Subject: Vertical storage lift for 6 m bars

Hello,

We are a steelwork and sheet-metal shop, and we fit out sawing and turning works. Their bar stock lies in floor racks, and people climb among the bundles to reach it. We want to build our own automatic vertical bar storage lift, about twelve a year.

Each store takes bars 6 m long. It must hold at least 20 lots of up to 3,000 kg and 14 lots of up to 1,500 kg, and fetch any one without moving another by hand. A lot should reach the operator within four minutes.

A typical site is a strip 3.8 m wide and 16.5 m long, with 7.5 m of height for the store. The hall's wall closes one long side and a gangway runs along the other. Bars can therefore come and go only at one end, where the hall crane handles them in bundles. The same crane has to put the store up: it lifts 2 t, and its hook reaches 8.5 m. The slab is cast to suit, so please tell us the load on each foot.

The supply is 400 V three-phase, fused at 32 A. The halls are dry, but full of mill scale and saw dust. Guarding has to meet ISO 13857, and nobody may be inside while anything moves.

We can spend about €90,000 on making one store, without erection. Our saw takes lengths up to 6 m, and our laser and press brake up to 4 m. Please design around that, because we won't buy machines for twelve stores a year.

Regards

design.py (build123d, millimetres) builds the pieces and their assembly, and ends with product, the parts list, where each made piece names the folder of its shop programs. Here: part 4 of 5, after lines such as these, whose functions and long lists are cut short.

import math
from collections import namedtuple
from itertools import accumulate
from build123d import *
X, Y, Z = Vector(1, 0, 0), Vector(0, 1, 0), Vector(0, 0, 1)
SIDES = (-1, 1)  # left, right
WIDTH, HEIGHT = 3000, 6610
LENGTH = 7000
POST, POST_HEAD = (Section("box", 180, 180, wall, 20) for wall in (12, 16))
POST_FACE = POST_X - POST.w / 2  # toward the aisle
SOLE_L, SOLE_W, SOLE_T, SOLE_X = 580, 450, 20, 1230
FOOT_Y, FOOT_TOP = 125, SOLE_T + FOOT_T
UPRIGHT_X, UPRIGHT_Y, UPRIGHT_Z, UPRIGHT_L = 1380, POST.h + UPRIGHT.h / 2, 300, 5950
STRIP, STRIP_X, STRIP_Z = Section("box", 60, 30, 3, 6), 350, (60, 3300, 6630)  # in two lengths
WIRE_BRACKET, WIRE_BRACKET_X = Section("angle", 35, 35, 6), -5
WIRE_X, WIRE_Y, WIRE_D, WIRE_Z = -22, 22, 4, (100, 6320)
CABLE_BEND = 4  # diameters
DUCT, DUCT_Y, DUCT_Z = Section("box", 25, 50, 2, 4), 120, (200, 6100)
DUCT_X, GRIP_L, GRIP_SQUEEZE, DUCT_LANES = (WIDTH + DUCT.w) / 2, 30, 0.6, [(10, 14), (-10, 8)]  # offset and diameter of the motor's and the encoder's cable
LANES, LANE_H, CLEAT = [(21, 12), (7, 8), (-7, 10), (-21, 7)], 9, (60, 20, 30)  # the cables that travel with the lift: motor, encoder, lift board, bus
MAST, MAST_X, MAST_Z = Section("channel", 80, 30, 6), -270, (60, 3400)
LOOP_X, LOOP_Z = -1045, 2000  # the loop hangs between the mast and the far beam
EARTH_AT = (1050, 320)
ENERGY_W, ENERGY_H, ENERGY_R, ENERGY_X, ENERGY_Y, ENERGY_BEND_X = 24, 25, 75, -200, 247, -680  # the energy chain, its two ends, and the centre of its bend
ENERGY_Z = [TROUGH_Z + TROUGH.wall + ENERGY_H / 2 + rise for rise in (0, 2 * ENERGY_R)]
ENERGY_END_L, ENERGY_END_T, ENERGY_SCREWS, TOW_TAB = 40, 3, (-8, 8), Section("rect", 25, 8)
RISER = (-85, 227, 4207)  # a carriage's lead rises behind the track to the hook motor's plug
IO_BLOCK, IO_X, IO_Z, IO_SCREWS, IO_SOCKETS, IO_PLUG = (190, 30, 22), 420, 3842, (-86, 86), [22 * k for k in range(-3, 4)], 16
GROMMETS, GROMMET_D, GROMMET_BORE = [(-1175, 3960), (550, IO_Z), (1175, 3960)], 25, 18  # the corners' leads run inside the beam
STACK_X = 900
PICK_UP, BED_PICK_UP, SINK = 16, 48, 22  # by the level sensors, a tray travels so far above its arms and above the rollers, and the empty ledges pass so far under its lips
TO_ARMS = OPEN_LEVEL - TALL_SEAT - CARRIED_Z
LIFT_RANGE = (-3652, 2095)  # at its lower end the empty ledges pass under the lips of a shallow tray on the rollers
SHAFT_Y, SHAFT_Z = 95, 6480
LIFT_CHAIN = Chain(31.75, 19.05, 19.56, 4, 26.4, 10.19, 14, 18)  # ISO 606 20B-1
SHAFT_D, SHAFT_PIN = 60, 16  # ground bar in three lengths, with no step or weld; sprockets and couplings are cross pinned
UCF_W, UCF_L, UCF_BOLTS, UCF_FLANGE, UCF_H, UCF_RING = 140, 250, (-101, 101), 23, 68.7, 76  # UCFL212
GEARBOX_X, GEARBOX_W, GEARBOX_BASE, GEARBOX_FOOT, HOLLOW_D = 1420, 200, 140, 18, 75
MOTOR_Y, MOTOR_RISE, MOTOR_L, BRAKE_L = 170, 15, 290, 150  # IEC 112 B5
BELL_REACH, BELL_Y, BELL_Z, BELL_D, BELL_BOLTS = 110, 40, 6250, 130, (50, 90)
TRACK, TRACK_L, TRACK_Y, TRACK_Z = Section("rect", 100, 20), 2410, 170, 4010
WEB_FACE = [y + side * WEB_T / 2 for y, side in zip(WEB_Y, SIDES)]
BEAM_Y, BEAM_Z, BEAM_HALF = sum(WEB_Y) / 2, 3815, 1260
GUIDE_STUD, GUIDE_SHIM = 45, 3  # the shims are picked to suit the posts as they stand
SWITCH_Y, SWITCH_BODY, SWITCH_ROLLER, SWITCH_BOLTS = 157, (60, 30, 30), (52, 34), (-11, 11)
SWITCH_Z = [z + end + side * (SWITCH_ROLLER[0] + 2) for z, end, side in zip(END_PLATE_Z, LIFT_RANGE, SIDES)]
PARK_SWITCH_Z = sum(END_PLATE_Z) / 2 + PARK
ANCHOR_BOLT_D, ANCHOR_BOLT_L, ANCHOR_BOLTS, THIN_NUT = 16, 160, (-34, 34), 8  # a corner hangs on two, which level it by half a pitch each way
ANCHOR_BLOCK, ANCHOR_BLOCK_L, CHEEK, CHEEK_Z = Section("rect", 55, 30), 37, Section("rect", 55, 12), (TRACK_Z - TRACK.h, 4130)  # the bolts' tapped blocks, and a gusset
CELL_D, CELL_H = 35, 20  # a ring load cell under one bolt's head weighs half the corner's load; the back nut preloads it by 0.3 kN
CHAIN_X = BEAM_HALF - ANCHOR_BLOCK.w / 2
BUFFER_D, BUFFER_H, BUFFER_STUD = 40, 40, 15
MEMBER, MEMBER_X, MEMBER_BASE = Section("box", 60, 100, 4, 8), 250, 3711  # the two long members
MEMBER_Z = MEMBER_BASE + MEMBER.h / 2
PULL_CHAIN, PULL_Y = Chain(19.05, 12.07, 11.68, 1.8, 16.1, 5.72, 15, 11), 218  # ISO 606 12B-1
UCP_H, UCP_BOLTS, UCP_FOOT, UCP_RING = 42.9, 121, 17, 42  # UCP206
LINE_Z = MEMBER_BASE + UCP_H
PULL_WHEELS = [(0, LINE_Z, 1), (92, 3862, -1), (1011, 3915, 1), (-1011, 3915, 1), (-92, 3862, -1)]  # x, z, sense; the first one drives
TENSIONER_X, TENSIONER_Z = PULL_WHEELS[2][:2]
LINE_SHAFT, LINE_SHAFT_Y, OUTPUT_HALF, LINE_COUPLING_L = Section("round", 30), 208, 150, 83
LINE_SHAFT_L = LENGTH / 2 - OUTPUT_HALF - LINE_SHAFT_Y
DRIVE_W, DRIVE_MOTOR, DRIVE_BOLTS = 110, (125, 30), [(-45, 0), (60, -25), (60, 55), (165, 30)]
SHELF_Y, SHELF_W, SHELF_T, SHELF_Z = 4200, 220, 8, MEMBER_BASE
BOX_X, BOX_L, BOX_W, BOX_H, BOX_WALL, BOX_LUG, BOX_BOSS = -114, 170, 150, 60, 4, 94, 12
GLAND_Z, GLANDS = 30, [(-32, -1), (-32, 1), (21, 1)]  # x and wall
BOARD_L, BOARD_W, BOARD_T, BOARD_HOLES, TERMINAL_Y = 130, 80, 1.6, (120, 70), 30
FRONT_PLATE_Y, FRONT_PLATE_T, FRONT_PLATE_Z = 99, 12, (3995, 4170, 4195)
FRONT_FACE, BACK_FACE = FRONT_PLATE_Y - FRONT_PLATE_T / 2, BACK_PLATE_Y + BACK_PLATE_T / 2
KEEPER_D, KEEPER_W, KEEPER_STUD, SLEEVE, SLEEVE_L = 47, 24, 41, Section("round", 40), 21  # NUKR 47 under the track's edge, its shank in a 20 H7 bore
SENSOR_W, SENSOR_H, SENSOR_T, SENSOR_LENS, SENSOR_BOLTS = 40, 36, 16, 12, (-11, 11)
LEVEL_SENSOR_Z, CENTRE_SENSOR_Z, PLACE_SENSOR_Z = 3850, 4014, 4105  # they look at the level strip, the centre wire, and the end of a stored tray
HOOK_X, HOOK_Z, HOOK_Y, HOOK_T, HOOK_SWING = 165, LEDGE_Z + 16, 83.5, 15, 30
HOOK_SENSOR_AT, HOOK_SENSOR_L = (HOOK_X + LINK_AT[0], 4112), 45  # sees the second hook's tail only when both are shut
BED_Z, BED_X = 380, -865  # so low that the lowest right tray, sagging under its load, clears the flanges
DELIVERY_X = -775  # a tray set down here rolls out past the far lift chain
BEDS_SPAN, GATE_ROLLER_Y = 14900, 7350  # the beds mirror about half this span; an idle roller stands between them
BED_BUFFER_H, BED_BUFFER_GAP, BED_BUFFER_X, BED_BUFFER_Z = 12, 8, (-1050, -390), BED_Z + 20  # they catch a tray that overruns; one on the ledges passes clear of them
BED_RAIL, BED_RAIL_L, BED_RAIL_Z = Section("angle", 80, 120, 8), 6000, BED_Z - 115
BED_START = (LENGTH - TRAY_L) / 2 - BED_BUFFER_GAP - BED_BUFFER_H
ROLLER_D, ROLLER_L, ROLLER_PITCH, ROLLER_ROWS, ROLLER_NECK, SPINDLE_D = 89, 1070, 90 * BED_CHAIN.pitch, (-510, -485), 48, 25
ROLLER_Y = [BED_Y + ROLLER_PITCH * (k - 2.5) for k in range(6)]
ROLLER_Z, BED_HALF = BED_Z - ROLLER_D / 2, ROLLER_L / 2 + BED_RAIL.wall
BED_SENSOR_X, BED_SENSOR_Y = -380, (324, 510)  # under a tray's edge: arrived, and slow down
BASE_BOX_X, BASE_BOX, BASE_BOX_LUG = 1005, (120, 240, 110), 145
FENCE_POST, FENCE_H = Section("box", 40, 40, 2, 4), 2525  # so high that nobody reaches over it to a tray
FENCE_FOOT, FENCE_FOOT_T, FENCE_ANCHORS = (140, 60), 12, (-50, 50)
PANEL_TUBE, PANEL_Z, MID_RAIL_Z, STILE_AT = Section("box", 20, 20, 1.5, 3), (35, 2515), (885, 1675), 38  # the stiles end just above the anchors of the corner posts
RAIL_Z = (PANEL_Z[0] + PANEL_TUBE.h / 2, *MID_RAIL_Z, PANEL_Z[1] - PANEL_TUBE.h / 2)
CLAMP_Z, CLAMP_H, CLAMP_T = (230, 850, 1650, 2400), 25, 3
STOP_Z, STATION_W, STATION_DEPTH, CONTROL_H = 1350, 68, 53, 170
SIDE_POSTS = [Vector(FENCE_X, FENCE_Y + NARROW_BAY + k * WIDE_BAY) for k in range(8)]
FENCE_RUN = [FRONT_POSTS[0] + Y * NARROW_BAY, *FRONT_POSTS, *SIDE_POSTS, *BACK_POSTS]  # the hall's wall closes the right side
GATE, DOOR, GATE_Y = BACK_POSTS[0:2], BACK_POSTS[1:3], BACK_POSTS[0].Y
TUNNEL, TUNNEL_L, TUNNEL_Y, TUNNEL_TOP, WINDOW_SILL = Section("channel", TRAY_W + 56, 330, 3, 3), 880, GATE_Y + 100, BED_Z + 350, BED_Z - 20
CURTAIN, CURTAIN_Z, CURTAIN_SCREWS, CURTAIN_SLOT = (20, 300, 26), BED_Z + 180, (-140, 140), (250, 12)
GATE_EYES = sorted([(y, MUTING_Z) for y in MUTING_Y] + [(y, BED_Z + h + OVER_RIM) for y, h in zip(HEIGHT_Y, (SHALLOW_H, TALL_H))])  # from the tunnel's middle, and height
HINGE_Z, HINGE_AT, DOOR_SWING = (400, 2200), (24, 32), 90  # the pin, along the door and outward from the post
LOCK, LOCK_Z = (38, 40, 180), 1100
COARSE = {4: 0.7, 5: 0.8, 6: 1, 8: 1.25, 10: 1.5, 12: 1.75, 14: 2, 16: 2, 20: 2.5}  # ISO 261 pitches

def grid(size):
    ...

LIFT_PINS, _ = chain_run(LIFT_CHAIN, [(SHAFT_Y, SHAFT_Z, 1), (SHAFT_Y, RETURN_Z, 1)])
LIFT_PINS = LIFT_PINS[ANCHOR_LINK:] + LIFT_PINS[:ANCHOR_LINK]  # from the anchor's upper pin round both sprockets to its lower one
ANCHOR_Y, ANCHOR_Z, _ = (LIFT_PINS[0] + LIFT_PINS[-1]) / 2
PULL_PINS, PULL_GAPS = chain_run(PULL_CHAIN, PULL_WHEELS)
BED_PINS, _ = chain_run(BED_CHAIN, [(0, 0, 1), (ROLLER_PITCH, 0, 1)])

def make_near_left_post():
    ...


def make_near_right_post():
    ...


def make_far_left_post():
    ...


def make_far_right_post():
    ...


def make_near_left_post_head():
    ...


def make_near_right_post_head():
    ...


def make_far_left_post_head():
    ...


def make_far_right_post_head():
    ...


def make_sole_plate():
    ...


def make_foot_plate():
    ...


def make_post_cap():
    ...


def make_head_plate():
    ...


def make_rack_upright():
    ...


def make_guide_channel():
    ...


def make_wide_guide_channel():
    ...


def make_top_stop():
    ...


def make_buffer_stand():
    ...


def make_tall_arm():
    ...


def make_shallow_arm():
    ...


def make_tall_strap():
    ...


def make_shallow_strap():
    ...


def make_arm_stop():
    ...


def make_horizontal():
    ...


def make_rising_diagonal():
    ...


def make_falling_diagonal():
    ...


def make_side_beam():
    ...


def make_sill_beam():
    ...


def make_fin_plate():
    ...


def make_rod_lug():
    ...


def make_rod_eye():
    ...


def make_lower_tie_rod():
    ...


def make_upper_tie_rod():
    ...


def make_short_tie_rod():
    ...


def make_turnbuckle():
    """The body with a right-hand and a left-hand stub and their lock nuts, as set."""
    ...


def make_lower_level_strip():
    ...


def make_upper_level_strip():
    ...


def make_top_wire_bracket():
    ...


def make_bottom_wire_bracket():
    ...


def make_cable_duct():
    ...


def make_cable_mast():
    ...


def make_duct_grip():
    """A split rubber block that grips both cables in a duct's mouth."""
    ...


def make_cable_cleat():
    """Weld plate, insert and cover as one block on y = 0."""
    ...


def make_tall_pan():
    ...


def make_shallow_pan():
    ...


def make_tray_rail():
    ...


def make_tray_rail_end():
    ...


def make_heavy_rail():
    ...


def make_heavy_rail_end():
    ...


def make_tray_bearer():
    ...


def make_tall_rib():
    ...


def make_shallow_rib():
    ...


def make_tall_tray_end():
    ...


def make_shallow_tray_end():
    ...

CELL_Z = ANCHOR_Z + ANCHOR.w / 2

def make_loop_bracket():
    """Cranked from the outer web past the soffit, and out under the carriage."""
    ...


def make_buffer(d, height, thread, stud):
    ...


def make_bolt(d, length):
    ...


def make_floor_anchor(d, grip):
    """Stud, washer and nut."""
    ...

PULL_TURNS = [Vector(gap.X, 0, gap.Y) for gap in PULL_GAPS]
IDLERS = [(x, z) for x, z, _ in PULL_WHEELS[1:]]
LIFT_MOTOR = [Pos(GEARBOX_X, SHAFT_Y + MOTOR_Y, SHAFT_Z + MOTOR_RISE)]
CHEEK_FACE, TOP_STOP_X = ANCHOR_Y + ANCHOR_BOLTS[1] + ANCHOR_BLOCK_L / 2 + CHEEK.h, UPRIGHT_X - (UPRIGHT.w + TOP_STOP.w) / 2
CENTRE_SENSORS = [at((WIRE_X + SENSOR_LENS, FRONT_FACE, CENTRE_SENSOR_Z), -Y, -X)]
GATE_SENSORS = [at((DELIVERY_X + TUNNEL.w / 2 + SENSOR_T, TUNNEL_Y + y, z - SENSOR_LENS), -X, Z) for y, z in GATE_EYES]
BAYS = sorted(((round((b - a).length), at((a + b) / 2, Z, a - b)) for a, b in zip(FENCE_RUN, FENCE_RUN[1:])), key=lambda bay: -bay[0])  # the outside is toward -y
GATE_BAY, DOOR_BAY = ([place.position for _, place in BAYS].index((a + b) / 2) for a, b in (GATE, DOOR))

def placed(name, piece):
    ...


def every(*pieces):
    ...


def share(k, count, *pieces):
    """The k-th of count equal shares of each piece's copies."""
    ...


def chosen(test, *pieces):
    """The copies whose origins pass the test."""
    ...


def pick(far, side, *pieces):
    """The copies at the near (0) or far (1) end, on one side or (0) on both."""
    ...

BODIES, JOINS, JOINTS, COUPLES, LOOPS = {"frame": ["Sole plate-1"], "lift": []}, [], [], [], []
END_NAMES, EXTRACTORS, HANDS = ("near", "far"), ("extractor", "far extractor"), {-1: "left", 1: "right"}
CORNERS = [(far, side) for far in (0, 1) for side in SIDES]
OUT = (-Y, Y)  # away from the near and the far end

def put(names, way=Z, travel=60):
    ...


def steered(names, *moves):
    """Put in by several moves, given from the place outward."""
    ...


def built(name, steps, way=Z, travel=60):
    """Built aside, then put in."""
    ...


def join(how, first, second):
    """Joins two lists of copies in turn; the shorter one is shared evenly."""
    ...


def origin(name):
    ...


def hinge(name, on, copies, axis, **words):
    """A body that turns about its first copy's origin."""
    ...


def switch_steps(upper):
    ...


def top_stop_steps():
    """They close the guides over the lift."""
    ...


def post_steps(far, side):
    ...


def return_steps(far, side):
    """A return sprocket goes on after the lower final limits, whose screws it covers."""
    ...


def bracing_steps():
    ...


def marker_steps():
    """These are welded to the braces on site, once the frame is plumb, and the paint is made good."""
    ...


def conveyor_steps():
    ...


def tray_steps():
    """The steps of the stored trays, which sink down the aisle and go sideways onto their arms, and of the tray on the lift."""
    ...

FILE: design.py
def corner_steps(far, side):
    """What is welded to a beam's end, and what is fitted there after painting."""
    here, inside, aisle = lambda *pieces: pick(far, side, *pieces), -OUT[far], X * -side
    join("weld", here("Anchor block", "Anchor cheek", "Stop lug", "Limit cam"), here("Beam end plate"))
    join("weld", here("Anchor cheek"), here("Anchor block")[1:])
    join("weld", pick(far, 0, "Outer web", "Inner web"), here("Anchor block"))
    welded = [put(here("Anchor block"), X * side), put(here("Anchor cheek"), X * side), put(here("Beam end plate"), X * side), put(here("Stop lug", "Limit cam"), X * side)]
    anchor = [put(here("Chain anchor")), put(here("Anchor packer", "Load cell")), put(here("Anchor bolt"), Z, ANCHOR_BOLT_L),
              put(here("Anchor back nut"), -Z, ANCHOR_BOLT_L), put(here("Anchor lock nut"), -Z, ANCHOR_BOLT_L)]
    return welded, [put(here("Guide roller shim"), X * side), put(here("Guide roller"), X * side), put(here("Guide roller nut", "End stop"), aisle, 40),
                    *built(f"{END_NAMES[far]} {HANDS[side]} anchor", anchor, Z, 250), put(here("Place sensor"), inside), put(here("Place sensor screw"), inside)]


def beam_steps(far):
    end, inside = lambda *pieces: pick(far, 0, *pieces), -OUT[far]
    for piece in end("Track", "Soffit", "Beam end plate"):
        join("weld", end("Outer web", "Inner web"), [piece])
    axles = end("Idler axle")
    sliding = [axles.pop(IDLERS.index((TENSIONER_X, TENSIONER_Z)))]
    join("weld", axles + end("Trough bracket"), end("Inner web"))
    join("weld", end("Trough bracket"), end("Cable trough"))
    join("weld", sliding, end("Tensioner plate"))
    join("weld", end("Hanger", "Beam cleat"), end("Soffit"))
    join("snap", end("Idler circlip"), end("Idler axle"))
    join("snap", end("Grommet"), end("Inner web"))
    welded, fitted = (left + right for left, right in zip(*[corner_steps(far, side) for side in SIDES]))
    steps = [put(end("Inner web")), put(axles + end("Trough bracket"), inside), put(end("Cable trough"), inside), put(end("Soffit"), OUT[far]), put(end("Outer web"), OUT[far]),
             put(end("Track")), put(end("Hanger", "Beam cleat"), -Z), *welded]
    if far:
        join("weld", end("Outer web", "Loop cleat"), every("Loop bracket"))
        steps += [put("Loop bracket-1", Y), put("Loop cleat-1", -Z)]
    steps += [*built(END_NAMES[far] + " tensioner", [put(end("Tensioner plate")), put(sliding, inside)], inside), put(end("Tensioner bolt"), inside), *fitted,
              put(end("Level sensor"), OUT[far]), put(end("Level sensor screw"), OUT[far]), put(end("Grommet", "Input block"), inside), put(end("Input block screw"), inside),
              put(end("Fixed chain end")), put(end("Fixed end screw"))]
    for k, (wheel, bearing) in enumerate(zip(end("Idler sprocket"), end("Idler sprocket ring"))):
        name = f"{END_NAMES[far]} idler {k + 1}"
        hinge(name, "lift", [wheel], Y)
        COUPLES.append({"follows": name, "drive": "line shaft", "between": [wheel, *end("Extractor sprocket")], "belt": end("Extractor chain")[0], "crossed": PULL_WHEELS[k + 1][2] < 0})
        steps.append(put([wheel, bearing], inside))
    BODIES["lift"] += end("Track", "Outer web", "Inner web", "Soffit", "Beam end plate", "Hanger", "Idler axle", "Idler sprocket ring", "Idler circlip", "Guide roller",
                          "Guide roller shim", "Guide roller nut", "End stop", "Anchor block", "Anchor cheek", "Chain anchor", "Anchor packer", "Anchor bolt", "Anchor lock nut", "Anchor back nut", "Load cell", "Stop lug",
                          "Cable trough", "Trough bracket", "Fixed chain end", "Fixed end screw", "Extractor chain", "Tensioner plate", "Tensioner bolt", "Limit cam", "Beam cleat",
                          "Loop bracket", "Loop cleat", "Level sensor", "Level sensor screw", "Place sensor", "Place sensor screw", "Input block", "Input block screw", "Grommet")
    return [put(end("Member shim"), OUT[far]), *built(END_NAMES[far] + " beam", [*steps, put(end("Idler circlip"), inside)], OUT[far], 120), put(end("Member bolt"), OUT[far], 80),
            {"put": end("Extractor chain"), "in_place": "wound"}]


def carriage_steps(far):
    end, out, name = lambda *pieces: pick(far, 0, *pieces), OUT[far], END_NAMES[far]
    body = name + " carriage"
    BODIES[body] = end("Front plate", "Back plate", "Bridge", "Ledge", "Hook bush", "Wheel bearing ring", "Wheel shim", "Wheel axle", "Axle set screw", "Roller block", "Roller block bolt",
                       "Roller sleeve", "Keeper roller", "Chain dog", "Dog packer", "Dog bolt", "Chain guard bolt", "Hook gearmotor", "Hook motor bolt", "Hook sensor", "Sensor", "Sensor screw",
                       "Tow tab", "Moving chain end", "Moving end screw")
    join("weld", end("Front plate", "Back plate"), end("Bridge"))
    join("weld", end("Ledge", "Tow tab"), end("Back plate"))
    join("weld", end("Roller sleeve"), end("Roller block"))
    join("press", end("Hook bush"), end("Front plate", "Back plate"))
    join("weld", end("Hook shaft", "Catch pin"), end("Hook") * 2)
    join("press", end("Hook cross pin"), end("Hook shaft"))
    join("weld", end("Stirrup rod"), end("Crosspiece"))
    join("weld", end("Stirrup prong"), end("Stirrup rod"))
    join("press", end("Wheel bearing"), end("Wheel"))
    steps = [put(end("Back plate")), put(end("Ledge", "Tow tab"), -out), put(end("Bridge"), out), put(end("Front plate"), out), put(end("Hook bush"), out, 20),
             put(end("Moving chain end"), -Z), put(end("Moving end screw"), -Z), put(end("Hook sensor"), -out, 30),
             put(end("Hook gearmotor", "Hook output"), Z, 200), put(end("Hook motor bolt")), put(end("Hook collar"), Z, 200)]
    for side in SIDES:
        here = lambda *pieces: pick(far, side, *pieces)
        hinge(f"{name} {HANDS[side]} wheel", body, here("Wheel", "Wheel bearing"), Y)
        wheel = [put(here("Wheel"))]
        for bearing, inner, shim, way in zip(here("Wheel bearing"), here("Wheel bearing ring"), here("Wheel shim"), (out, -out)):
            wheel += [put([bearing, inner], way), put(shim, way)]
        steps += [*built(f"{name} {HANDS[side]} wheel", wheel, X * side, 120), put(here("Wheel axle"), out, 180), put(here("Axle set screw"), X * side),
                  *built(f"{name} {HANDS[side]} hook", [put(here("Hook")), put(here("Hook shaft", "Catch pin"), -out)], out, 220), put(here("Hook cross pin"), -Z, 120)]
    hinge(name + " hooks", body, pick(far, -1, "Hook", "Hook shaft", "Catch pin", "Hook output", "Hook cross pin", "Shoulder screw"), -Y, range=[0, HOOK_SWING])
    hinge(name + " second hook", body, pick(far, 1, "Hook", "Hook shaft", "Catch pin", "Hook collar", "Hook cross pin", "Shoulder screw"), -Y)
    hinge(name + " stirrup", name + " hooks", end("Stirrup rod", "Crosspiece", "Stirrup prong"), Y)
    LOOPS.append({"between": [name + " stirrup", name + " second hook"], "at": origin(end("Stirrup rod")[1]), "axis": list(Y)})
    if not far:
        steps += [put(every("Sensor"), out), put(every("Sensor screw"), out)]
    steps = built(body, steps, Z, 400)
    for side in SIDES:
        steps += built(f"{name} {HANDS[side]} keeper", [put(pick(far, side, piece), -out) for piece in ("Roller block", "Roller sleeve", "Keeper roller")], out, 100)
    steps += [*built(name + " stirrup", [put(end("Crosspiece")), *[put(pick(far, side, "Stirrup rod"), X * side) for side in SIDES], put(end("Stirrup prong"), -out)], out, 100),
              put(end("Shoulder screw"), out)]
    return [*steps, put(end("Roller block bolt"), out), put(end("Chain dog"), -Z, 15), put(end("Dog packer"), X, 130), put(end("Dog bolt", "Chain guard bolt"), -out)]


def lift_steps():
    """The lift is built whole and lowered into its guides."""
    members = every("Long member")
    BODIES["lift"] += every("Long member", "Member end", "Member shim", "Member bolt", "Cross tie", "Motor plate", "Box shelf", "Extractor gearmotor", "Extractor motor bolt", "Pillow block",
                            "Pillow block bolt", "Lift box", "Lift box lid", "Lift box bolt", "Gland", "Lift board", "Board screw", "Member cleat")
    JOINTS.append({"name": "lift", "type": "slide", "on": "frame", "moves": "lift", "at": [0, LENGTH / 2, TRACK_Z], "axis": list(Z), "range": list(LIFT_RANGE)})
    for name, end, track in zip(EXTRACTORS, END_NAMES, every("Track")):
        JOINTS.append({"name": name, "type": "slide", "on": "lift", "moves": end + " carriage", "at": origin(track), "axis": list(X), "range": [-STACK_X, STACK_X],
                       "after": {"lift": TO_ARMS + PICK_UP}})  # it runs out only at a level, and with a tray only to an empty place
    hinge("line shaft", "lift", every("Extractor output", "Line shaft", "Line coupling", "Pillow block ring", "Pillow block set screw", "Extractor sprocket", "Sprocket pin"), Y)
    feed = PULL_CHAIN.teeth * PULL_CHAIN.pitch / 360
    COUPLES.append({"follows": "line shaft", "drive": "extractor", "ratio": 1 / feed, "between": ["Extractor sprocket-1", "Chain dog-1"], "belt": "Extractor chain-1"})
    COUPLES.append({"follows": "far extractor", "drive": "line shaft", "ratio": feed, "between": ["Chain dog-2", "Extractor sprocket-2"], "belt": "Extractor chain-2"})
    join("weld", members[:2], members[2:])
    join("weld", every("Member end"), members)
    join("weld", every("Cross tie"), members)
    join("weld", every("Motor plate", "Box shelf"), members)
    for far in (0, 1):
        join("weld", pick(far, 0, "Member cleat"), pick(far, -1, "Long member"))
    join("clamp", every("Line coupling") * 2, every("Line shaft") + every("Extractor output") * 2)
    join("press", every("Sprocket pin"), every("Line shaft"))
    steps = [put(members[0]), put(members[2], Y), put("Motor plate-1", X), put(members[1], X), put(members[3], X), put(every("Cross tie", "Box shelf"), -Z),
             *[put(pick(far, 0, "Member end"), OUT[far]) for far in (0, 1)], put(every("Member cleat"), -X),
             put(every("Extractor gearmotor", "Extractor output"), Y, 120), put(every("Extractor motor bolt"), -Y),
             put("Lift box-1"), put(every("Lift box bolt")), *[put(gland, Y * side) for gland, (_, side) in zip(every("Gland"), GLANDS)],
             put("Lift board-1"), put(every("Board screw")), put("Lift box lid-1")]
    for far in (0, 1):
        end, out = lambda *pieces: pick(far, 0, *pieces), OUT[far]
        steps += [put(end("Line coupling"), out), put(end("Pillow block", "Pillow block ring")), put(end("Pillow block bolt")), put(end("Line shaft"), out, LINE_SHAFT_L + 60),
                  put(end("Pillow block set screw")), put(end("Extractor sprocket"), out), put(end("Sprocket pin"), PULL_TURNS[0], 80)]
    for far in (0, 1):
        steps += beam_steps(far) + carriage_steps(far)
    return built("lift", steps, Z, HEIGHT - MEMBER_Z + 200)


def hoist_steps(far):
    end, name = lambda *pieces: pick(far, 0, *pieces), END_NAMES[far] + " cross shaft"
    bars, on_shaft = end("Left shaft bar", "Middle shaft bar", "Right shaft bar"), []
    turns = 360 / (LIFT_CHAIN.teeth * LIFT_CHAIN.pitch)
    hinge(name, "frame", bars + end("Shaft coupling", "Lift sprocket", "Shaft pin", "Flange bearing ring", "Flange bearing set screw", "Lift gearbox output"), -X if far else X)
    join("clamp", end("Shaft coupling"), bars[:2] + bars[1:])
    join("clamp", end("Lift gearbox output"), bars[2:])
    join("press", end("Shaft pin"), bars)
    for side, outer in zip(SIDES, bars[::2]):
        here, way, corner = lambda *pieces: pick(far, side, *pieces), X * side, f"{END_NAMES[far]} {HANDS[side]}"
        hinge(corner + " return", "frame", here("Return sprocket"), -X if far else X)
        COUPLES.append({"follows": name, "drive": "lift", "ratio": turns, "between": here("Lift sprocket", "Chain anchor"), "belt": here("Lift chain")[0]})
        COUPLES.append({"follows": corner + " return", "drive": name, "between": here("Return sprocket", "Lift sprocket"), "belt": here("Lift chain")[0]})
        on_shaft += [put(here("Shaft coupling"), way, 80), put(outer, way, 80), put(here("Lift sprocket"), way, 400)]
    on_shaft += [put(end("Shaft pin"), Z, 120), put(end("Flange bearing", "Flange bearing ring"), -X, 80), put(end("Flange bearing set screw")),
                 put(end("Lift gearbox", "Lift gearbox output", "Lift motor", "Lift brake", "Lift encoder"), X, 250)]
    return [put(end("Gearbox shim")), *built(name, [put(bars[1]), *on_shaft], Z, 300),
            put(end("Gearbox bolt")), put(end("Flange bearing bolt"), X, 45), {"put": end("Lift chain"), "in_place": "wound"}]


def fence_steps():
    posts, clamps, stiles, steps = every("Fence post"), every("End clamp", "Line clamp", "Corner clamp"), every("Panel stile"), []
    fittings, door_stiles, infills = every("Stop station", "Control station", "Door lock", "Hinge post leaf"), share(DOOR_BAY, len(BAYS), "Panel stile"), every("Wide mesh", "Narrow mesh")
    infills.insert(GATE_BAY, "Gate sheet-1")
    within = lambda name, others, reach: [other for other in others if math.dist(origin(name)[:2], origin(other)[:2]) < reach]
    unit = lambda name: [name, *chosen(lambda p: p == Vector(origin(name)), "Stop button", "Hinge door leaf")]
    join("weld", posts, every("Fence foot"))
    join("press", every("Post plug"), posts)
    for clamp in clamps + fittings:
        join("clamp", [clamp], within(clamp, posts + [stile for stile in stiles if clamp in clamps and stile not in door_stiles], 2 * STILE_AT))
    for clip in every("Hinge door leaf", "Door handle"):
        join("clamp", [clip], within(clip, door_stiles, STILE_AT))
    for k, (post, foot, plug) in enumerate(zip(posts, every("Fence foot"), every("Post plug"))):
        bands = sorted(within(post, clamps + fittings, 2 * STILE_AT), key=lambda name: origin(name)[2])
        steps += built(post.lower(), [put(foot), put(post), *[put(unit(band), Z, FENCE_H) for band in bands], put(plug)])
        steps.append(put(share(k, len(posts), "Fence anchor")))
    for k, (_, place) in enumerate(BAYS):
        plane, rails = Plane(place), every("Wide rail", "Narrow rail")[len(RAIL_Z) * k:len(RAIL_Z) * (k + 1)]
        skirt = every("Wide skirt", "Narrow skirt")[k]
        join("weld", [skirt], rails[:1])
        for piece in (*stiles[2 * k:2 * k + 2], infills[k]):
            join("weld", [piece], rails)
        panel = [put(stiles[2 * k]), put(rails, plane.x_dir), put(stiles[2 * k + 1], plane.x_dir), put([infills[k], skirt], -plane.y_dir)]
        if k == GATE_BAY:
            join("weld", every("Gate tunnel"), every("Gate sheet"))
            panel.append(put("Gate tunnel-1", Y, TUNNEL_L))
        if k == DOOR_BAY:
            hinge("door", "frame", [*every("Hinge door leaf", "Door handle"), *door_stiles, *rails, infills[k], skirt], -Z, range=[0, DOOR_SWING], holds_by="hand")
            panel.append(put("Door handle-1", -X))
        steps += built(f"panel {k + 1}", panel, Z, FENCE_H)
    steps += [put(share(k, 2, piece), X * side, 35) for k, side in enumerate(SIDES) for piece in ("Light curtain", "Curtain screw")]
    for k, sensor in enumerate(GATE_SENSORS):
        path = (X * 36, Y * math.copysign(100, sensor.position.Y - GATE_Y), Z * FENCE_H)
        steps += [steered(chosen(lambda p: p == sensor.position, "Muting sensor", "Height sensor"), *path), steered(share(k, len(GATE_SENSORS), "Gate sensor screw"), *path)]
    return [*steps, put("Sign-1", -Y), put(every("Sign bolt"), -Y), put(every("Sign spacer"), Y), put(every("Sign washer"), Y), put(every("Sign nut"), Y)]


def order():
    stored, carried = tray_steps()
    return [*[step for corner in CORNERS for step in post_steps(*corner)], put(every("Post anchor", "Lift buffer")), *bracing_steps(), *marker_steps(), *switch_steps(False),
            *[step for corner in CORNERS for step in return_steps(*corner)],
            *conveyor_steps(), *stored, *lift_steps(), *switch_steps(True), *top_stop_steps(), *hoist_steps(0), *hoist_steps(1), *carried,
            put("Warning bell-1", X), put(every("Bell bolt"), X), put(every("Base box")), put(every("Base box bolt")), put("Earth lug-1"), put("Earth screw-1"),
            *[put(every("Duct cord grip")[k::2], Z * side, GRIP_L) for k, side in enumerate(SIDES)], *fence_steps()]


def lead(d, *runs, finish="black rubber"):
    """A cable along the corners of its runs (body, corner, corner ...); a corner's fourth number is its radius."""
    corners = [(body, Vector(*corner[:3]), corner[3] if len(corner) > 3 else CABLE_BEND * d) for body, *run in runs for corner in run]
    ways = [(b[1] - a[1]).normalized() for a, b in zip(corners, corners[1:])]
    points = []
    for (body, corner, r), before, after in zip(corners, ways[:1] + ways, ways + ways[-1:]):
        back = r * (after - before).length / (after + before).length
        points += [(body, corner - before * back, before), (body, corner + after * back, after)] if back > 0.1 else [(body, corner, after)]
    return {"d": d, "finish": finish, "through": [[body, list(p), list(way)] for body, p, way in points]}


def mirrored(far, *corners, span=LENGTH):
    return [(x, span - y if far else y, *rest) for x, y, *rest in corners]


def box_exit(y, d):
    """Out of a base box toward the aisle, and down to the floor."""
    return [(BASE_BOX_X - BASE_BOX[0] / 2, y, 50), (900, y, 50), (820, y, d / 2)]


def hoist_leads(far):
    """From a base box up its post's duct to the motor with its brake, and to the encoder."""
    back, start, x, (_, motor_y, motor_z) = FOOT_Y + BASE_BOX[1] / 2, BASE_BOX_X + 15, DUCT_X, LIFT_MOTOR[0].position
    plugs = [(motor_y + MOTOR_L / 2 + 85, motor_z + 138), (motor_y + MOTOR_L + BRAKE_L + 70, motor_z)]
    for k, ((aside, d), (plug_y, plug_z)) in enumerate(zip(DUCT_LANES, plugs)):
        lane, low, high = DUCT_Y + aside, 110 - 25 * k, DUCT_Z[1] + 80 + 25 * k
        yield lead(d, ("frame", *mirrored(far, (start, back, low), (start, 420, low), (x, 420, low), (x, lane, low), (x, lane, high), (x + 40, plug_y + 70, high),
                                          (x + 40, plug_y + 70, plug_z), (GEARBOX_X, plug_y + 70, plug_z), (GEARBOX_X, plug_y, plug_z))))


def link_leads():
    """Power and signals from the near base box to the far one, under the right stack."""
    for x in (BASE_BOX_X - 8, BASE_BOX_X - 26):
        run = [(x, FOOT_Y + BASE_BOX[1] / 2, 75), (x, 380, 75), (x, 480, 7)]
        yield lead(14, ("frame", *run, *mirrored(1, *run[::-1])))


def drum_tail(r):
    """From the floor under a chain cover's end to a drum motor's spindle."""
    x, y, z = BED_X - ROLLER_L / 2 + 4, BED_START + BED_RAIL_L + 50, BED_RAIL_Z + BED_RAIL.wall + 4
    return [(x, y, r), (x, y, z), (x, ROLLER_Y[-1], z), (x, ROLLER_Y[-1], ROLLER_Z - SPINDLE_D / 2)]


def bed_sensor_tail(k, r):
    x, y, z = BED_SENSOR_X - SENSOR_W / 2, BED_SENSOR_Y[k], BED_RAIL_Z + BED_RAIL.wall + SENSOR_T / 2
    return [(x - 40 + 10 * k, y, r), (x - 40 + 10 * k, y, z), (x, y, z)]


def limit_tails(far, r):
    """Over the foot plate to the lower final limit, and inside the rack upright to the upper one."""
    x, top, edge = SWITCH_BODY[2] / 2 - POST_FACE, SWITCH_Z[1] + 22, FOOT_Y + SOLE_W / 2
    return [mirrored(far, (x, edge + 70, r), (x, edge - 10, 60), (x, SWITCH_Y, 60), (x, SWITCH_Y, SWITCH_Z[0] - SWITCH_BODY[0] / 2)),
            mirrored(far, (-UPRIGHT_X, edge + 60, r), (-UPRIGHT_X, edge - 20, 60), (-UPRIGHT_X, UPRIGHT_Y, 60), (-UPRIGHT_X, UPRIGHT_Y, top), (x, UPRIGHT_Y, top),
                     (x, SWITCH_Y + SWITCH_BODY[1] / 2, top))]


def floor_leads():
    """From the near base box across the aisle to the bed's sensors and the near limits, and along the left side to the drum motor, the park switch and the far limits."""
    r, x, y, low = 3.5, SWITCH_BODY[2] / 2 - POST_FACE, LENGTH - SWITCH_Y, PARK_SWITCH_Z - SWITCH_BODY[0] / 2
    nook = (-POST_FACE - 6, LENGTH - POST.h)  # between post and upright
    park = [(nook[0], 6560, r), (nook[0], 6660, 70), (*nook, 70), (*nook, low - 90), (x, y, low - 30), (x, y, low)]
    for k in range(len(BED_SENSOR_Y)):
        y, tail = FOOT_Y + 20 + 10 * k, bed_sensor_tail(k, 2.5)
        yield lead(5, ("frame", *box_exit(y, 5), (tail[0][0], y, 2.5), *tail), finish="grey plastic")
    for k, tail in enumerate([drum_tail(r), park, *limit_tails(1, r), *limit_tails(0, r)]):
        y, x, side_x, end_y = FOOT_Y - 10 * k, -820 - 10 * k, -WIDTH / 2 - 10 * k, tail[0][1]
        way = [(x, y + 350, r), (side_x, y + 350, r), (side_x, end_y, r)] if end_y > LENGTH / 2 else [(x, end_y, r)]
        yield lead(2 * r, ("frame", *box_exit(y, 2 * r), (x, y, r), *way, *tail), finish="grey plastic" if k else "black rubber")


def gate_leads():
    """From the far base box along the back of the store to the door, the gate and the loading bed."""
    r, wall = 3, TUNNEL.w / 2
    up_to = lambda x, y, z: [(x, y, z - 90), (x, y, z)]
    outer_tail = lambda post, height: [(post.X - 70, GATE_Y + 50, r), (post.X, GATE_Y + 50, 70), (post.X, GATE_Y + 50, STOP_Z - height / 2)]
    curtains = [(DELIVERY_X + side * (wall + CURTAIN[2] / 2), TUNNEL_Y, CURTAIN_Z - CURTAIN[1] / 2) for side in SIDES]
    eyes = [(DELIVERY_X + wall + SENSOR_T / 2, TUNNEL_Y + y, z - SENSOR_LENS - SENSOR_W / 2) for y, z in GATE_EYES] + curtains[1:]
    lock, stop = DOOR[0] + (STILE_AT + CLAMP_T, -33), DOOR[0] - Y * 50
    right = [mirrored(1, *bed_sensor_tail(k, r), span=BEDS_SPAN) for k in range(len(BED_SENSOR_Y))] + [up_to(*eye) for eye in sorted(eyes, key=lambda eye: -eye[1])]
    left = [outer_tail(GATE[0], CONTROL_H), [(*curtains[0][:2], r), curtains[0]], mirrored(1, *drum_tail(r), span=BEDS_SPAN)]
    tails = [[(lock.X, lock.Y, r), (lock.X, lock.Y, LOCK_Z - LOCK[2] / 2)], [(stop.X, stop.Y - 110, r), (stop.X, stop.Y, 80), (stop.X, stop.Y, STOP_Z - STATION_W / 2)]]
    for first, slant, group in ((GATE[1].X - 34, 0, right), (BED_X - BED_HALF - 20, 60, left)):
        tails += [[(first - 7 * k, tail[0][1] - slant, r), *tail] for k, tail in enumerate(group)]
    tails.append(outer_tail(SIDE_POSTS[-1], STATION_W))
    for k, tail in enumerate(tails):
        y, x, back_y = LENGTH - 60 - 8 * k, 770 - 8 * k, LENGTH + 220 - 8 * k
        yield lead(2 * r, ("frame", *box_exit(y, 2 * r), (x, y, r), (x, back_y, r), (tail[0][0], back_y, r), *tail), finish="grey plastic")


def socket(k, reach):
    """A point before a plug of a beam's input block, and the plug."""
    y = WEB_FACE[1] + IO_BLOCK[2] + IO_PLUG
    return [(IO_X + IO_SOCKETS[k], y + reach, IO_Z), (IO_X + IO_SOCKETS[k], y, IO_Z)]


def travelling_leads():
    """Along the aisle, up the mast, through a hanging loop to the far beam, and along the left member to the extractor's motor and encoder, the lift box and the far input block."""
    middle, loop_y, under, motor_z = LENGTH / 2, LENGTH - MAST.wall - LANE_H, BEAM_Z - LANE_H, LINE_Z + DRIVE_MOTOR[1]
    box_x, box_z, over = BOX_X + GLANDS[2][0], SHELF_Z + GLAND_Z, motor_z + 65
    tails = [[(10, middle + 400, over), (10, middle + 250, over)],
             [(DRIVE_MOTOR[0], middle + 520, over), (DRIVE_MOTOR[0], middle + 520, motor_z - 10), (DRIVE_MOTOR[0], middle + DRIVE_W / 2 + 380, motor_z - 10)],
             [(box_x, SHELF_Y + 170, over), (box_x, SHELF_Y + 170, box_z), *terminal(2)[::-1]], mirrored(1, *socket(1, 280))]
    for (lane, d), tail in zip(LANES, tails):
        y, mast_x, beam_y, member_x, member_z = FOOT_Y + 80 - lane, MAST_X - lane, LENGTH - BEAM_Y - lane, -MEMBER_X - MEMBER.w / 2 - LANE_H, MEMBER_Z - lane
        yield lead(d, ("frame", *box_exit(y, d), (mast_x, y, d / 2), (mast_x, loop_y, d / 2),
                       *[(x, loop_y, MAST_Z[1] + 90 - lane, 80 - lane) for x in (mast_x, MAST_X - 165 + lane)],
                       *[(x, loop_y, LOOP_Z - lane, 295 + lane) for x in (MAST_X - 165 + lane, LOOP_X - lane)]),
                   ("lift", (LOOP_X - lane, loop_y, under), (LOOP_X - lane, beam_y, under), (member_x - 240, beam_y, under), (member_x - 100, beam_y, member_z),
                    (member_x, beam_y, member_z), (member_x, tail[0][1], member_z), (member_x, *tail[0][1:]), *tail))


def bus_lead():
    """From the far input block along the left member to the near one."""
    (lane, d), top, (before, plug) = LANES[3], MEMBER_Z + MEMBER.h / 2 + LANE_H, socket(0, 110)
    x = lane - MEMBER_X
    run = [plug, before, (x, *before[1:]), (x, before[1] + 42, IO_Z), (x, before[1] + 82, top)]
    return lead(d, ("lift", *run, *mirrored(1, *run[::-1])))


def beam_leads(far):
    """To a beam's input block: from each corner's load cell and place sensor through the hollow of the beam, and from the level sensor under the soffit."""
    out_x, lens_y, under = GROMMETS[1][0], WEB_FACE[0] - SENSOR_T / 2, BEAM_Z - 10
    cell_y, sensor_y, over = ANCHOR_Y + ANCHOR_BOLTS[1], CHEEK_FACE + SENSOR_T / 2, CHEEK_Z[1] + 25
    sources = [[(CHAIN_X + CELL_D / 2 + 1, cell_y, CELL_Z + CELL_H / 2), (BEAM_HALF - 3, cell_y, over), (BEAM_HALF - 3, sensor_y, over)],
               [(CHAIN_X + SENSOR_LENS, sensor_y, PLACE_SENSOR_Z - SENSOR_H / 2)]]
    for k, (side, source) in enumerate((side, source) for side in SIDES for source in sources):
        (in_x, in_z), lane, (before, plug) = GROMMETS[side + 1], 4 * (k - 1.5), socket(k + 3, 24)
        start, high, low = [(side * x, y, z) for x, y, z in source], in_z + lane, IO_Z + lane
        yield lead(4, ("lift", *mirrored(far, *start, (*start[-1][:2], high), (in_x, WEB_FACE[1] + 18, high), (in_x, BEAM_Y, high), (side * 950, BEAM_Y, low), (out_x, BEAM_Y, low),
                                         (out_x, before[1], low), (before[0] + 24, before[1], low), before, plug)))
    before, plug = socket(2, 24)
    yield lead(4, ("lift", *mirrored(far, (STRIP_X, lens_y, LEVEL_SENSOR_Z - SENSOR_H / 2), (STRIP_X, lens_y - 8, under), (*before[:2], under), before, plug)))


def terminal(k):
    """From a terminal of the lift board up to the axis of its gland."""
    x, side = GLANDS[k]
    return [(BOX_X + x, SHELF_Y + side * TERMINAL_Y, SHELF_Z + BOX_BOSS + BOARD_T + 5), (BOX_X + x, SHELF_Y + side * (TERMINAL_Y + 27), SHELF_Z + GLAND_Z)]


def carriage_leads(far):
    """From the lift box along the left member and through the energy chain to the hook motor; the chain itself; and the hook sensor's lead from the motor's plug."""
    body, y, top, (lane, d), (low, high) = END_NAMES[far] + " carriage", SHELF_Y + GLANDS[far][1] * 140, MEMBER_Z + MEMBER.h / 2 + LANE_H, LANES[1], ENERGY_Z
    x, member_x, (rise_x, rise_y, plug), (sensor_x, sensor_z) = BOX_X + GLANDS[far][0], lane - MEMBER_X, RISER, HOOK_SENSOR_AT
    bend, mouth, over = [(ENERGY_BEND_X - ENERGY_R, ENERGY_Y, z, ENERGY_R - 1) for z in ENERGY_Z], ENERGY_X - ENERGY_END_L / 2, HOOK_Z + 20
    yield lead(d, ("lift", *terminal(far), (x, y, SHELF_Z + GLAND_Z), (x, y, top), (member_x, y, top),
                   *mirrored(far, (member_x, 320, top), (-60, 320, top), (-60, ENERGY_Y, low), *bend)),
               (body, *mirrored(far, (mouth, ENERGY_Y, high), (rise_x - 80, ENERGY_Y, high), (rise_x - 45, rise_y, high), (rise_x, rise_y, high), RISER)))
    yield lead(ENERGY_W, ("lift", *mirrored(far, (mouth, ENERGY_Y, low), *bend)), (body, *mirrored(far, (mouth, ENERGY_Y, high))),
               finish="black plastic")
    yield lead(4, (body, *mirrored(far, (rise_x, rise_y - 15, plug), (rise_x, rise_y - 15, over), (sensor_x, rise_y - 15, over), (sensor_x, TRACK_Y, sensor_z),
                                   (sensor_x, FRONT_FACE + HOOK_SENSOR_L, sensor_z))))


def earth_leads():
    """From the near base box's earth bar to the frame's own screw, and to the fence."""
    (x, y), back, fence = EARTH_AT, FOOT_Y + BASE_BOX[1] / 2, FENCE_RUN[0] + Y * (FENCE_ANCHORS[1] + 9)
    return [lead(5, ("frame", (BASE_BOX_X + 22, back, 58), (BASE_BOX_X + 22, back + 12, 58), (x, y - 36, SOLE_T + 4), (x, y - 22, SOLE_T + 4)), finish="green plastic"),
            lead(5, ("frame", (BASE_BOX_X + 8, back, 58), (BASE_BOX_X + 8, 380, 58), (x + 60, 380, 3), (fence.X, 380, 3), (fence.X, fence.Y + 50, FENCE_FOOT_T + 4),
                     (fence.X, fence.Y, FENCE_FOOT_T + 4)), finish="green plastic")]


def small_leads():
    """The centre sensor's lead from the near hook motor's plug, the bell's lead and the centre wire."""
    (x, _, plug), (centre_x, _, centre_z), sensor_y = RISER, CENTRE_SENSORS[0].position, FRONT_FACE - SENSOR_T / 2
    under, top = centre_z - 40, SHAFT_Z + 155
    return [lead(4, ("near carriage", (x, 112, plug), (x, 112, under), (centre_x, sensor_y, under), (centre_x, sensor_y, centre_z - SENSOR_H / 2))),
            lead(8, ("frame", (GEARBOX_X + 60, 400, top), (WIDTH / 2 + 40, 400, top), (WIDTH / 2 + 40, BELL_Y, top), (WIDTH / 2 + BELL_REACH + 45, BELL_Y, BELL_Z + 48))),
            lead(WIRE_D, ("frame", *[(x, WIRE_Y, z, 13) for x, z in zip((WIRE_BRACKET_X + 12, WIRE_X, WIRE_X, WIRE_BRACKET_X + 12), sorted(WIRE_Z * 2))]),
                 finish="steel")]  # its end grips are left out


# ======== Pieces
GREY, RED, DARK, PALE = "#93a5a8 paint", "#c8201e paint", "#2c3034 paint", "#b9c8cb paint"
S235, S355, C45 = "mild steel S235", "structural steel S355", "steel C45"


def made(material, finish, *pieces):
    return {piece: {"folder": piece.lower().replace(" ", "_"), "material": material, "finish": finish} for piece in pieces}


def thread(male, d, pitch, start, end):
    return {"male": male, "d": d, "pitch": pitch, "from": list(start), "to": list(end)}


def bought(name, material, finish, grams=None, threads=()):
    return {"bought": name, "material": material, "finish": finish, **({"grams": grams} if grams else {}), **({"threads": list(threads)} if threads else {})}


HOIST_UNIT = "helical-bevel gear motor 400 V 4 kW, 80:1, 18 rpm, 2000 N m, hollow shaft 60 with shrink disc clamp, with 60 N m spring brake and encoder, IP55"
EXTRACTOR_UNIT = "parallel-shaft gear motor 400 V 1.1 kW, 25:1, 56 rpm, 175 N m, two shafts 30, with 16 N m spring brake and encoder, IP55"
HOOK_UNIT = "flat spur gear motor 24 V 30 W, 6 rpm, 25 N m, hollow shaft 20, with brake and encoder"
DRUM_UNIT = "drum motor 89 x 1070, 400 V 0.18 kW, 32 rpm, 45 N m, with spring brake, coned guide flanges and double sprocket 08B-1"
GATE_ROLLER_UNIT = "conveyor roller 89 x 1070 on ball bearings, with coned guide flanges"
ROLLER_UNIT = GATE_ROLLER_UNIT + " and double sprocket 08B-1"
HINGE_UNIT = "fence door hinge with stop at 90 degrees, with post clip 40 and frame clip 20"
RETURN_UNIT, IDLER_UNIT = "idler sprocket 20B-1, 14 teeth, with ball bearing 20", "idler sprocket 12B-1, 15 teeth, with ball bearing 20"
UCF_UNIT, UCP_UNIT, WHEEL_BEARING = "flanged bearing unit UCFL212", "pillow block bearing UCP206", "spherical roller bearing BS2-2205-2RS, sealed, 25 x 52 x 23"
BOX_UNIT, STOP_UNIT = "polycarbonate enclosure 170 x 150 x 75, IP65", "emergency stop station 68 x 68, 2 NC, with post clip"
SPINDLE_THREADS = [thread(False, 12, 1.75, (0, 0, side * ROLLER_L / 2), (0, 0, side * (ROLLER_L / 2 - 20))) for side in SIDES]
PIECES = {
    **made(S355, GREY, *[f"{end} {hand} post{head}" for end in ("Near", "Far") for hand in ("left", "right") for head in ("", " head")],
           "Rack upright", "Guide channel", "Wide guide channel", "Tall arm", "Shallow arm", "Tall strap", "Shallow strap", "Outer web", "Inner web", "Beam end plate", "Hanger", "Idler axle", "Return axle",
           "Anchor block", "Anchor cheek", "Stop lug", "Top stop", "Front plate", "Back plate", "Bridge", "Ledge", "Fence post", "Fence foot"),
    **made("wear steel 450 HB", GREY, "Track"),
    **made(S235, GREY, "Sole plate", "Foot plate", "Post cap", "Head plate", "Buffer stand", "Horizontal", "Rising diagonal", "Falling diagonal", "Fin plate", "Side beam", "Sill beam",
           "Rod lug", "Arm stop", "Top wire bracket", "Bottom wire bracket", "Take up plate", "Soffit", "Cross tie", "Sleeper", "Bed leg", "Bed rail", "Gate rail", "Bed stop",
           "Near chain cover", "Far chain cover", "Cover end", "Tensioner plate", "Limit cam", "Loop bracket", "Cable duct", "Cable mast", "Cable trough", "Trough bracket", "Tow tab"),
    **made(S235, GREY, "Lower tie rod", "Upper tie rod", "Short tie rod", "Rod eye"),
    **made(S235, "zinc steel", "Member shim", "Anchor packer", "Dog packer"),
    **made(S355, PALE, "Hook", "Hook shaft", "Catch pin", "Roller block", "Roller sleeve", "Stirrup rod", "Stirrup prong", "Crosspiece", "Lower level strip", "Upper level strip"),
    **made(S235, RED, "Tall pan", "Tall rib", "Shallow pan", "Shallow rib", "Tray rail", "Tray rail end", "Heavy rail", "Heavy rail end", "Tray gusset"),
    **made(S235, RED, "Long member", "Member end", "Motor plate", "Box shelf"),
    **made(S355, RED, "Tall tray end", "Shallow tray end", "Near tray lip", "Far tray lip", "Tray bearer"),
    **made(C45, DARK, "Left shaft bar", "Middle shaft bar", "Right shaft bar"),
    **made(C45, "steel", "Line shaft"),
    **made(C45, "blackened steel", "Wheel", "Wheel axle", "Chain anchor", "Chain dog"),
    **made(S235, DARK, "Gate sheet", "Gate tunnel", "Wide skirt", "Narrow skirt"),
    **made(S355, DARK, "Panel stile", "Wide rail", "Narrow rail"),
    **made("aluminium 5052-H32", "#3f5fc8 paint", "Sign"),
    **made("FR4", "green plastic", "Lift board"),
    "Lift gearbox": bought(HOIST_UNIT, "cast iron", "#1d4a8c paint", 62000),
    "Lift gearbox output": bought(HOIST_UNIT, "steel", "steel", 2900),
    "Lift motor": bought(HOIST_UNIT, "aluminium", "black paint", 32000),
    "Lift brake": bought(HOIST_UNIT, "steel", "black paint", 11000),
    "Lift encoder": bought(HOIST_UNIT, "aluminium", "aluminium", 350),
    "Extractor gearmotor": bought(EXTRACTOR_UNIT, "aluminium", "#1d4a8c paint", 32000, [thread(False, 12, 1.75, (x, -DRIVE_W / 2, z), (x, 25 - DRIVE_W / 2, z)) for x, z in DRIVE_BOLTS]),
    "Extractor output": bought(EXTRACTOR_UNIT, "steel", "steel", 2400),
    "Hook gearmotor": bought(HOOK_UNIT, "aluminium", "aluminium", 2800),
    "Hook output": bought(HOOK_UNIT, "steel", "steel"),

    "Drum motor shell": bought(DRUM_UNIT, "steel", "zinc steel", 11000),
    "Drum motor spindle": bought(DRUM_UNIT, "steel", "steel", None, SPINDLE_THREADS),
    "Bed roller": bought(ROLLER_UNIT, "steel", "zinc steel"),
    "Roller spindle": bought(ROLLER_UNIT, "steel", "steel", None, SPINDLE_THREADS),
    "Gate roller": bought(GATE_ROLLER_UNIT, "steel", "zinc steel"),
    "Gate spindle": bought(GATE_ROLLER_UNIT, "steel", "steel", None, SPINDLE_THREADS),
    "Lift chain": bought(f"roller chain 20B-1, {len(LIFT_PINS) - 1} pitches with two connecting links, 95 kN", "steel", "blackened steel"),
    "Load cell": bought("ring load cell 30 kN, 35 x 17 x 20, 24 V 1 W, 4 to 20 mA", "stainless steel", "steel"),
    "Extractor chain": bought(f"roller chain 12B-1, {len(PULL_PINS)} pitches", "steel", "blackened steel"),
    "Bed chain": bought(f"roller chain 08B-1, {len(BED_PINS)} pitches", "steel", "blackened steel"),
    "Lift sprocket": bought("sprocket 20B-1, 14 hardened teeth, bore 60, pin hole 16", C45, "blackened steel"),
    "Extractor sprocket": bought("sprocket 12B-1, 15 hardened teeth, bore 30, pin hole 8", C45, "blackened steel"),
    "Return sprocket": bought(RETURN_UNIT, C45, "blackened steel"),
    "Return sprocket ring": bought(RETURN_UNIT, "steel", "steel"),
    "Idler sprocket": bought(IDLER_UNIT, C45, "blackened steel"),
    "Idler sprocket ring": bought(IDLER_UNIT, "steel", "steel"),
    "Flange bearing": bought(UCF_UNIT, "cast iron", DARK),
    "Flange bearing ring": bought(UCF_UNIT, "steel", "steel", None, [thread(False, 10, 1.5, (0, UCF_RING / 2, UCF_H - 8), (0, SHAFT_D / 2, UCF_H - 8))]),
    "Pillow block": bought(UCP_UNIT, "cast iron", DARK),
    "Pillow block ring": bought(UCP_UNIT, "steel", "steel", None, [thread(False, 6, 1, (0, UCP_RING / 2, 20), (0, LINE_SHAFT.w / 2, 20))]),
    "Wheel bearing": bought(WHEEL_BEARING, "steel", "steel"),
    "Wheel bearing ring": bought(WHEEL_BEARING, "steel", "steel"),
    "Wheel shim": bought("pack of shim rings 25 x 32, 2.5 thick", "steel", "steel"),
    "Guide roller shim": bought("pack of shim rings 20 x 40, 3 thick", "steel", "steel"),
    "Gearbox shim": bought("pack of shim rings 13 x 30, 2 thick", "steel", "steel"),
    "Guide roller": bought("combined track roller bearing 62.5, stud M20", "steel", "steel", None, [thread(True, 20, 2.5, (0, 0, -10), (0, 0, -GUIDE_STUD))]),
    "Keeper roller": bought("stud track roller bearing NUKR 47", "steel", "steel", None, [thread(True, 20, 1.5, (0, 0, -SLEEVE_L), (0, 0, -KEEPER_STUD))]),
    "Hook bush": bought("flanged composite bush 20 x 23 x 11.5", "bronze", "bronze"),
    "Hook collar": bought("set collar 20 x 32 x 17, with pin hole 6", "steel", "blackened steel"),
    "Shaft coupling": bought("rigid clamp coupling 60, with four screws and two pin holes 16", "steel", "blackened steel"),
    "Line coupling": bought("rigid clamp coupling 30, with four screws", "steel", "blackened steel"),
    "Shaft pin": bought("grooved pin ISO 8740 16 x 100", "steel", "steel"),
    "Sprocket pin": bought("spring pin ISO 8752 8 x 60", "spring steel", "blackened steel"),
    "Hook cross pin": bought("spring pin ISO 8752 6 x 32", "spring steel", "blackened steel"),
    **{piece: bought("shaft circlip DIN 471 20 x 1.2", "spring steel", "blackened steel") for piece in ("Return circlip", "Idler circlip")},
    "Turnbuckle": bought("turnbuckle DIN 1480 M16, with welding stubs and lock nuts", S235, GREY),
    "Lift buffer": bought("rubber buffer 75 x 45 M12", "rubber", "black rubber", None, [thread(True, 12, 1.75, (0, 0, 0), (0, 0, -30))]),
    **{piece: bought(f"rubber buffer {BUFFER_D} x {height} M8", "rubber", "black rubber", None, [thread(True, 8, 1.25, (0, 0, 0), (0, 0, -BUFFER_STUD))])
       for piece, height in (("Top buffer", BUFFER_H), ("Bed buffer", BED_BUFFER_H))},
    "End stop": bought(f"polyurethane buffer {BUFFER_D} x {BUFFER_H} M8, 95 Shore A", "rubber PU", "black rubber", None, [thread(True, 8, 1.25, (0, 0, 0), (0, 0, -BUFFER_STUD))]),
    "Post anchor": bought("wedge anchor M20 x 170 with nut and washer", "steel", "zinc steel"),
    "Fence anchor": bought("wedge anchor M10 x 90 with nut and washer", "steel", "zinc steel"),
    "Bed anchor": bought("wedge anchor M10 x 80 with nut and washer", "steel", "zinc steel"),
    "Wide mesh": bought("welded steel mesh 22 x 100, wire 2, 969 x 2460", S235, DARK),
    "Narrow mesh": bought("welded steel mesh 22 x 100, wire 2, 254 x 2460", S235, DARK),
    "End clamp": bought("fence panel clip, end, post 40, frame 20", "steel", GREY),
    "Line clamp": bought("fence panel clip, in line, post 40, frame 20", "steel", GREY),
    "Corner clamp": bought("fence panel clip, corner, post 40, frame 20", "steel", GREY),
    "Post plug": bought("square tube plug 40 x 40", "LDPE", "grey plastic"),
    "Warning bell": bought("warning bell 24 V 3 W, 130 mm, on wall arm", "steel", "#4a1c22 paint", 1200),
    "Limit switch": bought("roller lever limit switch 30 x 30 x 60, 2 NC, 24 V 3 A", "PA6", "black plastic", 90),
    "Park switch": bought("inductive safety sensor 30 x 30 x 60, range 10, two outputs, 24 V 1 W", "PA6", "yellow plastic", 90),
    "Hook sensor": bought("inductive sensor M12 x 1, flush, range 4, with lock nut, 24 V 0.5 W, PNP", "brass", "steel", 25, [thread(True, 12, 1, (0, 0, 0), (0, 0, FRONT_PLATE_T))]),
    **{piece: bought("laser distance sensor 24 V 1 W, PNP", "ABS", "black plastic", 40) for piece in ("Sensor", "Level sensor", "Place sensor", "Bed sensor", "Muting sensor", "Height sensor")},
    "Input block": bought("fieldbus input module 190 x 30 x 22, IP67, 24 V 3 W, two analogue and three digital inputs, with M12 plugs", "PA6", "black plastic", 250),
    "Light curtain": bought("safety light curtain bar 20 x 26 x 300, 24 V 3 W", "aluminium", "yellow paint", 250),
    "Control station": bought("push button station 68 x 170, 24 V 3 W: hold-to-run in and out, reset, muting lamp; with post clip", "ABS", "grey plastic", 450),
    "Door lock": bought("magnetic guard lock 500 N with coded safety sensor and inside release, 24 V 5 W, with post clip", "PA6", "yellow plastic", 700),
    "Door handle": bought("counterplate with knob for a guard lock, with clip for frame 20", "steel", "zinc steel"),
    **{piece: bought(HINGE_UNIT, "steel", GREY) for piece in ("Hinge post leaf", "Hinge door leaf")},
    "Stop station": bought(STOP_UNIT, "ABS", "yellow plastic", 200),
    "Stop button": bought(STOP_UNIT, "PA6", "red plastic", 28),
    "Base box": bought("terminal box 240 x 120 x 110, IP65, 400 V 32 A, with earth bar and cable entry glands", "aluminium", "#7f9cb0 paint", 2800),
    "Lift box": bought(BOX_UNIT, "PC", "grey plastic", None, [thread(False, 3, 0.5, (x, y, BOX_BOSS), (x, y, BOX_BOSS - 8)) for x, y in grid(BOARD_HOLES)]),
    "Lift box lid": bought(BOX_UNIT, "PC", "grey plastic"),
    "Gland": bought("cable gland M20 x 1.5, nylon, IP68", "PA6", "grey plastic", None, [thread(True, 20, 1.5, (0, 0, 0), (0, 0, -8))]),
    "Duct cord grip": bought("split cable grommet and cord grip for an opening of 46 x 21, for cables 14 and 8", "rubber EPDM", "black rubber"),
    "Grommet": bought("rubber cable grommet, hole 25, bore 18, for a wall of 8", "rubber EPDM", "black rubber"),
    **{piece: bought("end bracket with cord grip, for an energy chain 24 x 25, R 75", "PA6", "black plastic") for piece in ("Fixed chain end", "Moving chain end")},
    **{piece: bought("weld-on cable clamp 60 x 20 x 30, with rubber cord grip for cables 12, 8, 10 and 7", "steel", GREY, 90) for piece in ("Mast cleat", "Loop cleat", "Beam cleat", "Member cleat")},
    "Earth lug": bought("ring terminal M8, 10 mm2", "copper", "zinc steel"),
    **{piece: bought(f"hex flange bolt M{d} x {length}, class 8.8, zinc plated, DIN 6921", "steel, class 8.8", "zinc steel", None, [thread(True, d, COARSE[d], (0, 0, -2 * COARSE[d]), (0, 0, -length))])
       for piece, d, length in (("Take up bolt", 12, 25), ("Tensioner bolt", 8, 16))},
    "Sign spacer": bought("washer 6.4 x 18 x 2", "steel", "zinc steel"),
    "Sign washer": bought("mudguard washer 6.4 x 35 x 2", "steel", "zinc steel"),
    **{piece: {"bought": size} for size, pieces in {
        "ISO4017 M12x20": ("Brace bolt", "Side beam bolt"), "ISO4017 M12x25": ("Rod bolt", "Spindle bolt"), "ISO4017 M12x30": ("Extractor motor bolt",),
        "ISO4017 M12x35": ("Gearbox bolt", "Roller block bolt"), "ISO4017 M10x55": ("Top stop bolt",), "ISO4017 M14x35": ("Pillow block bolt",), "ISO4017 M16x70": ("Member bolt",),
        "ISO4017 M20x40": ("Flange bearing bolt",), "ISO4017 M8x20": ("Bell bolt", "Base box bolt"), "ISO4017 M8x40": ("Dog bolt", "Chain guard bolt"), "ISO4017 M8x16": ("Earth screw",),
        "ISO4017 M6x12": ("Lift box bolt", "Sign bolt", "Cover bolt"), "ISO4017 M6x16": ("Hook motor bolt",),
        "ISO4762 M5x40": ("Switch screw",), "ISO4762 M5x10": ("Fixed end screw", "Moving end screw"), "ISO4762 M4x30": ("Input block screw", "Curtain screw"),
        "ISO4762 M4x25": ("Sensor screw", "Level sensor screw", "Place sensor screw", "Bed sensor screw"), "ISO4762 M4x20": ("Gate sensor screw",), "ISO4762 M3x8": ("Board screw",),
        "ISO7040 M20": ("Guide roller nut",), "ISO4017 M16x160": ("Anchor bolt",), "ISO4035 M16": ("Anchor lock nut", "Anchor back nut"), "ISO4032 M6": ("Sign nut",),
        "ISO4026 M10x10": ("Flange bearing set screw",), "ISO4026 M8x16": ("Axle set screw",), "ISO4026 M6x6": ("Pillow block set screw",),
    }.items() for piece in pieces},
    "Shoulder screw": bought("shoulder screw 10 x 16, M8, ISO 7379, 12.9", "steel", "blackened steel", None, [thread(True, 8, 1.25, (0, 0, 0), (0, 0, -13))]),
}
PIECES["Lift box"]["threads"] += [thread(False, 20, 1.5, (x, side * BOX_W / 2, GLAND_Z), (x, side * (BOX_W / 2 - BOX_WALL), GLAND_Z)) for x, side in GLANDS]

if __name__ == "__main__":
    assembly = Compound(children=[
        *placed("Sole plate", make_sole_plate()),  # Sole plate
        *placed("Foot plate", make_foot_plate()),  # Foot plate
        *placed("Post anchor", make_floor_anchor(20, SOLE_T)),  # Post anchor
        *placed("Near left post", make_near_left_post()),  # Near left post
        *placed("Near left post head", make_near_left_post_head()),  # Near left post head
        *placed("Near right post", make_near_right_post()),  # Near right post
        *placed("Near right post head", make_near_right_post_head()),  # Near right post head
        *placed("Far left post", make_far_left_post()),  # Far left post
        *placed("Far left post head", make_far_left_post_head()),  # Far left post head
        *placed("Far right post", make_far_right_post()),  # Far right post
        *placed("Far right post head", make_far_right_post_head()),  # Far right post head
        *placed("Post cap", make_post_cap()),  # Post cap
        *placed("Head plate", make_head_plate()),  # Head plate
        *placed("Rack upright", make_rack_upright()),  # Rack upright
        *placed("Guide channel", make_guide_channel()),  # Guide channel
        *placed("Wide guide channel", make_wide_guide_channel()),  # Wide guide channel
        *placed("Top stop", make_top_stop()),  # Top stop
        *placed("Top stop bolt", make_bolt(10, 55)),  # Top stop bolt
        *placed("Top buffer", make_buffer(BUFFER_D, BUFFER_H, 8, BUFFER_STUD)),  # Top buffer
        *placed("Buffer stand", make_buffer_stand()),  # Buffer stand
        *placed("Lift buffer", make_buffer(75, 45, 12, 30)),  # Lift buffer
        *placed("Tall arm", make_tall_arm()),  # Tall arm
        *placed("Shallow arm", make_shallow_arm()),  # Shallow arm
        *placed("Tall strap", make_tall_strap()),  # Tall strap
        *placed("Shallow strap", make_shallow_strap()),  # Shallow strap
        *placed("Arm stop", make_arm_stop()),  # Arm stop
        *placed("Horizontal", make_horizontal()),  # Horizontal
        *placed("Rising diagonal", make_rising_diagonal()),  # Rising diagonal
        *placed("Falling diagonal", make_falling_diagonal()),  # Falling diagonal
        *placed("Brace bolt", make_bolt(12, 20)),  # Brace bolt
        *placed("Fin plate", make_fin_plate()),  # Fin plate
        *placed("Side beam", make_side_beam()),  # Side beam
        *placed("Sill beam", make_sill_beam()),  # Sill beam
        *placed("Side beam bolt", make_bolt(12, 20)),  # Side beam bolt
        *placed("Rod lug", make_rod_lug()),  # Rod lug
        *placed("Lower tie rod", make_lower_tie_rod()),  # Lower tie rod
        *placed("Upper tie rod", make_upper_tie_rod()),  # Upper tie rod
        *placed("Short tie rod", make_short_tie_rod()),  # Short tie rod
        *placed("Turnbuckle", make_turnbuckle()),  # Turnbuckle
        *placed("Rod eye", make_rod_eye()),  # Rod eye
        *placed("Rod bolt", make_bolt(12, 25)),  # Rod bolt
        *placed("Lower level strip", make_lower_level_strip()),  # Lower level strip
        *placed("Upper level strip", make_upper_level_strip()),  # Upper level strip
        *placed("Top wire bracket", make_top_wire_bracket()),  # Top wire bracket
        *placed("Bottom wire bracket", make_bottom_wire_bracket()),  # Bottom wire bracket
        *placed("Cable duct", make_cable_duct()),  # Cable duct
        *placed("Cable mast", make_cable_mast()),  # Cable mast
        *placed("Duct cord grip", make_duct_grip()),  # Duct cord grip
        *placed("Mast cleat", make_cable_cleat()),  # Mast cleat
        *placed("Beam cleat", make_cable_cleat()),  # Beam cleat
        *placed("Loop bracket", make_loop_bracket()),  # Loop bracket
        *placed("Loop cleat", make_cable_cleat()),  # Loop cleat
        *placed("Member cleat", make_cable_cleat()),  # Member cleat
        *placed("Tall pan", make_tall_pan()),  # Tall pan
        *placed("Tall rib", make_tall_rib()),  # Tall rib
        *placed("Tall tray end", make_tall_tray_end()),  # Tall tray end
        *placed("Shallow pan", make_shallow_pan()),  # Shallow pan
        *placed("Shallow rib", make_shallow_rib()),  # Shallow rib
        *placed("Shallow tray end", make_shallow_tray_end()),  # Shallow tray end
        *placed("Tray rail", make_tray_rail()),  # Tray rail
        *placed("Tray rail end", make_tray_rail_end()),  # Tray rail end
        *placed("Heavy rail", make_heavy_rail()),  # Heavy rail
        *placed("Heavy rail end", make_heavy_rail_end()),  # Heavy rail end
        *placed("Tray bearer", make_tray_bearer()),  # Tray bearer
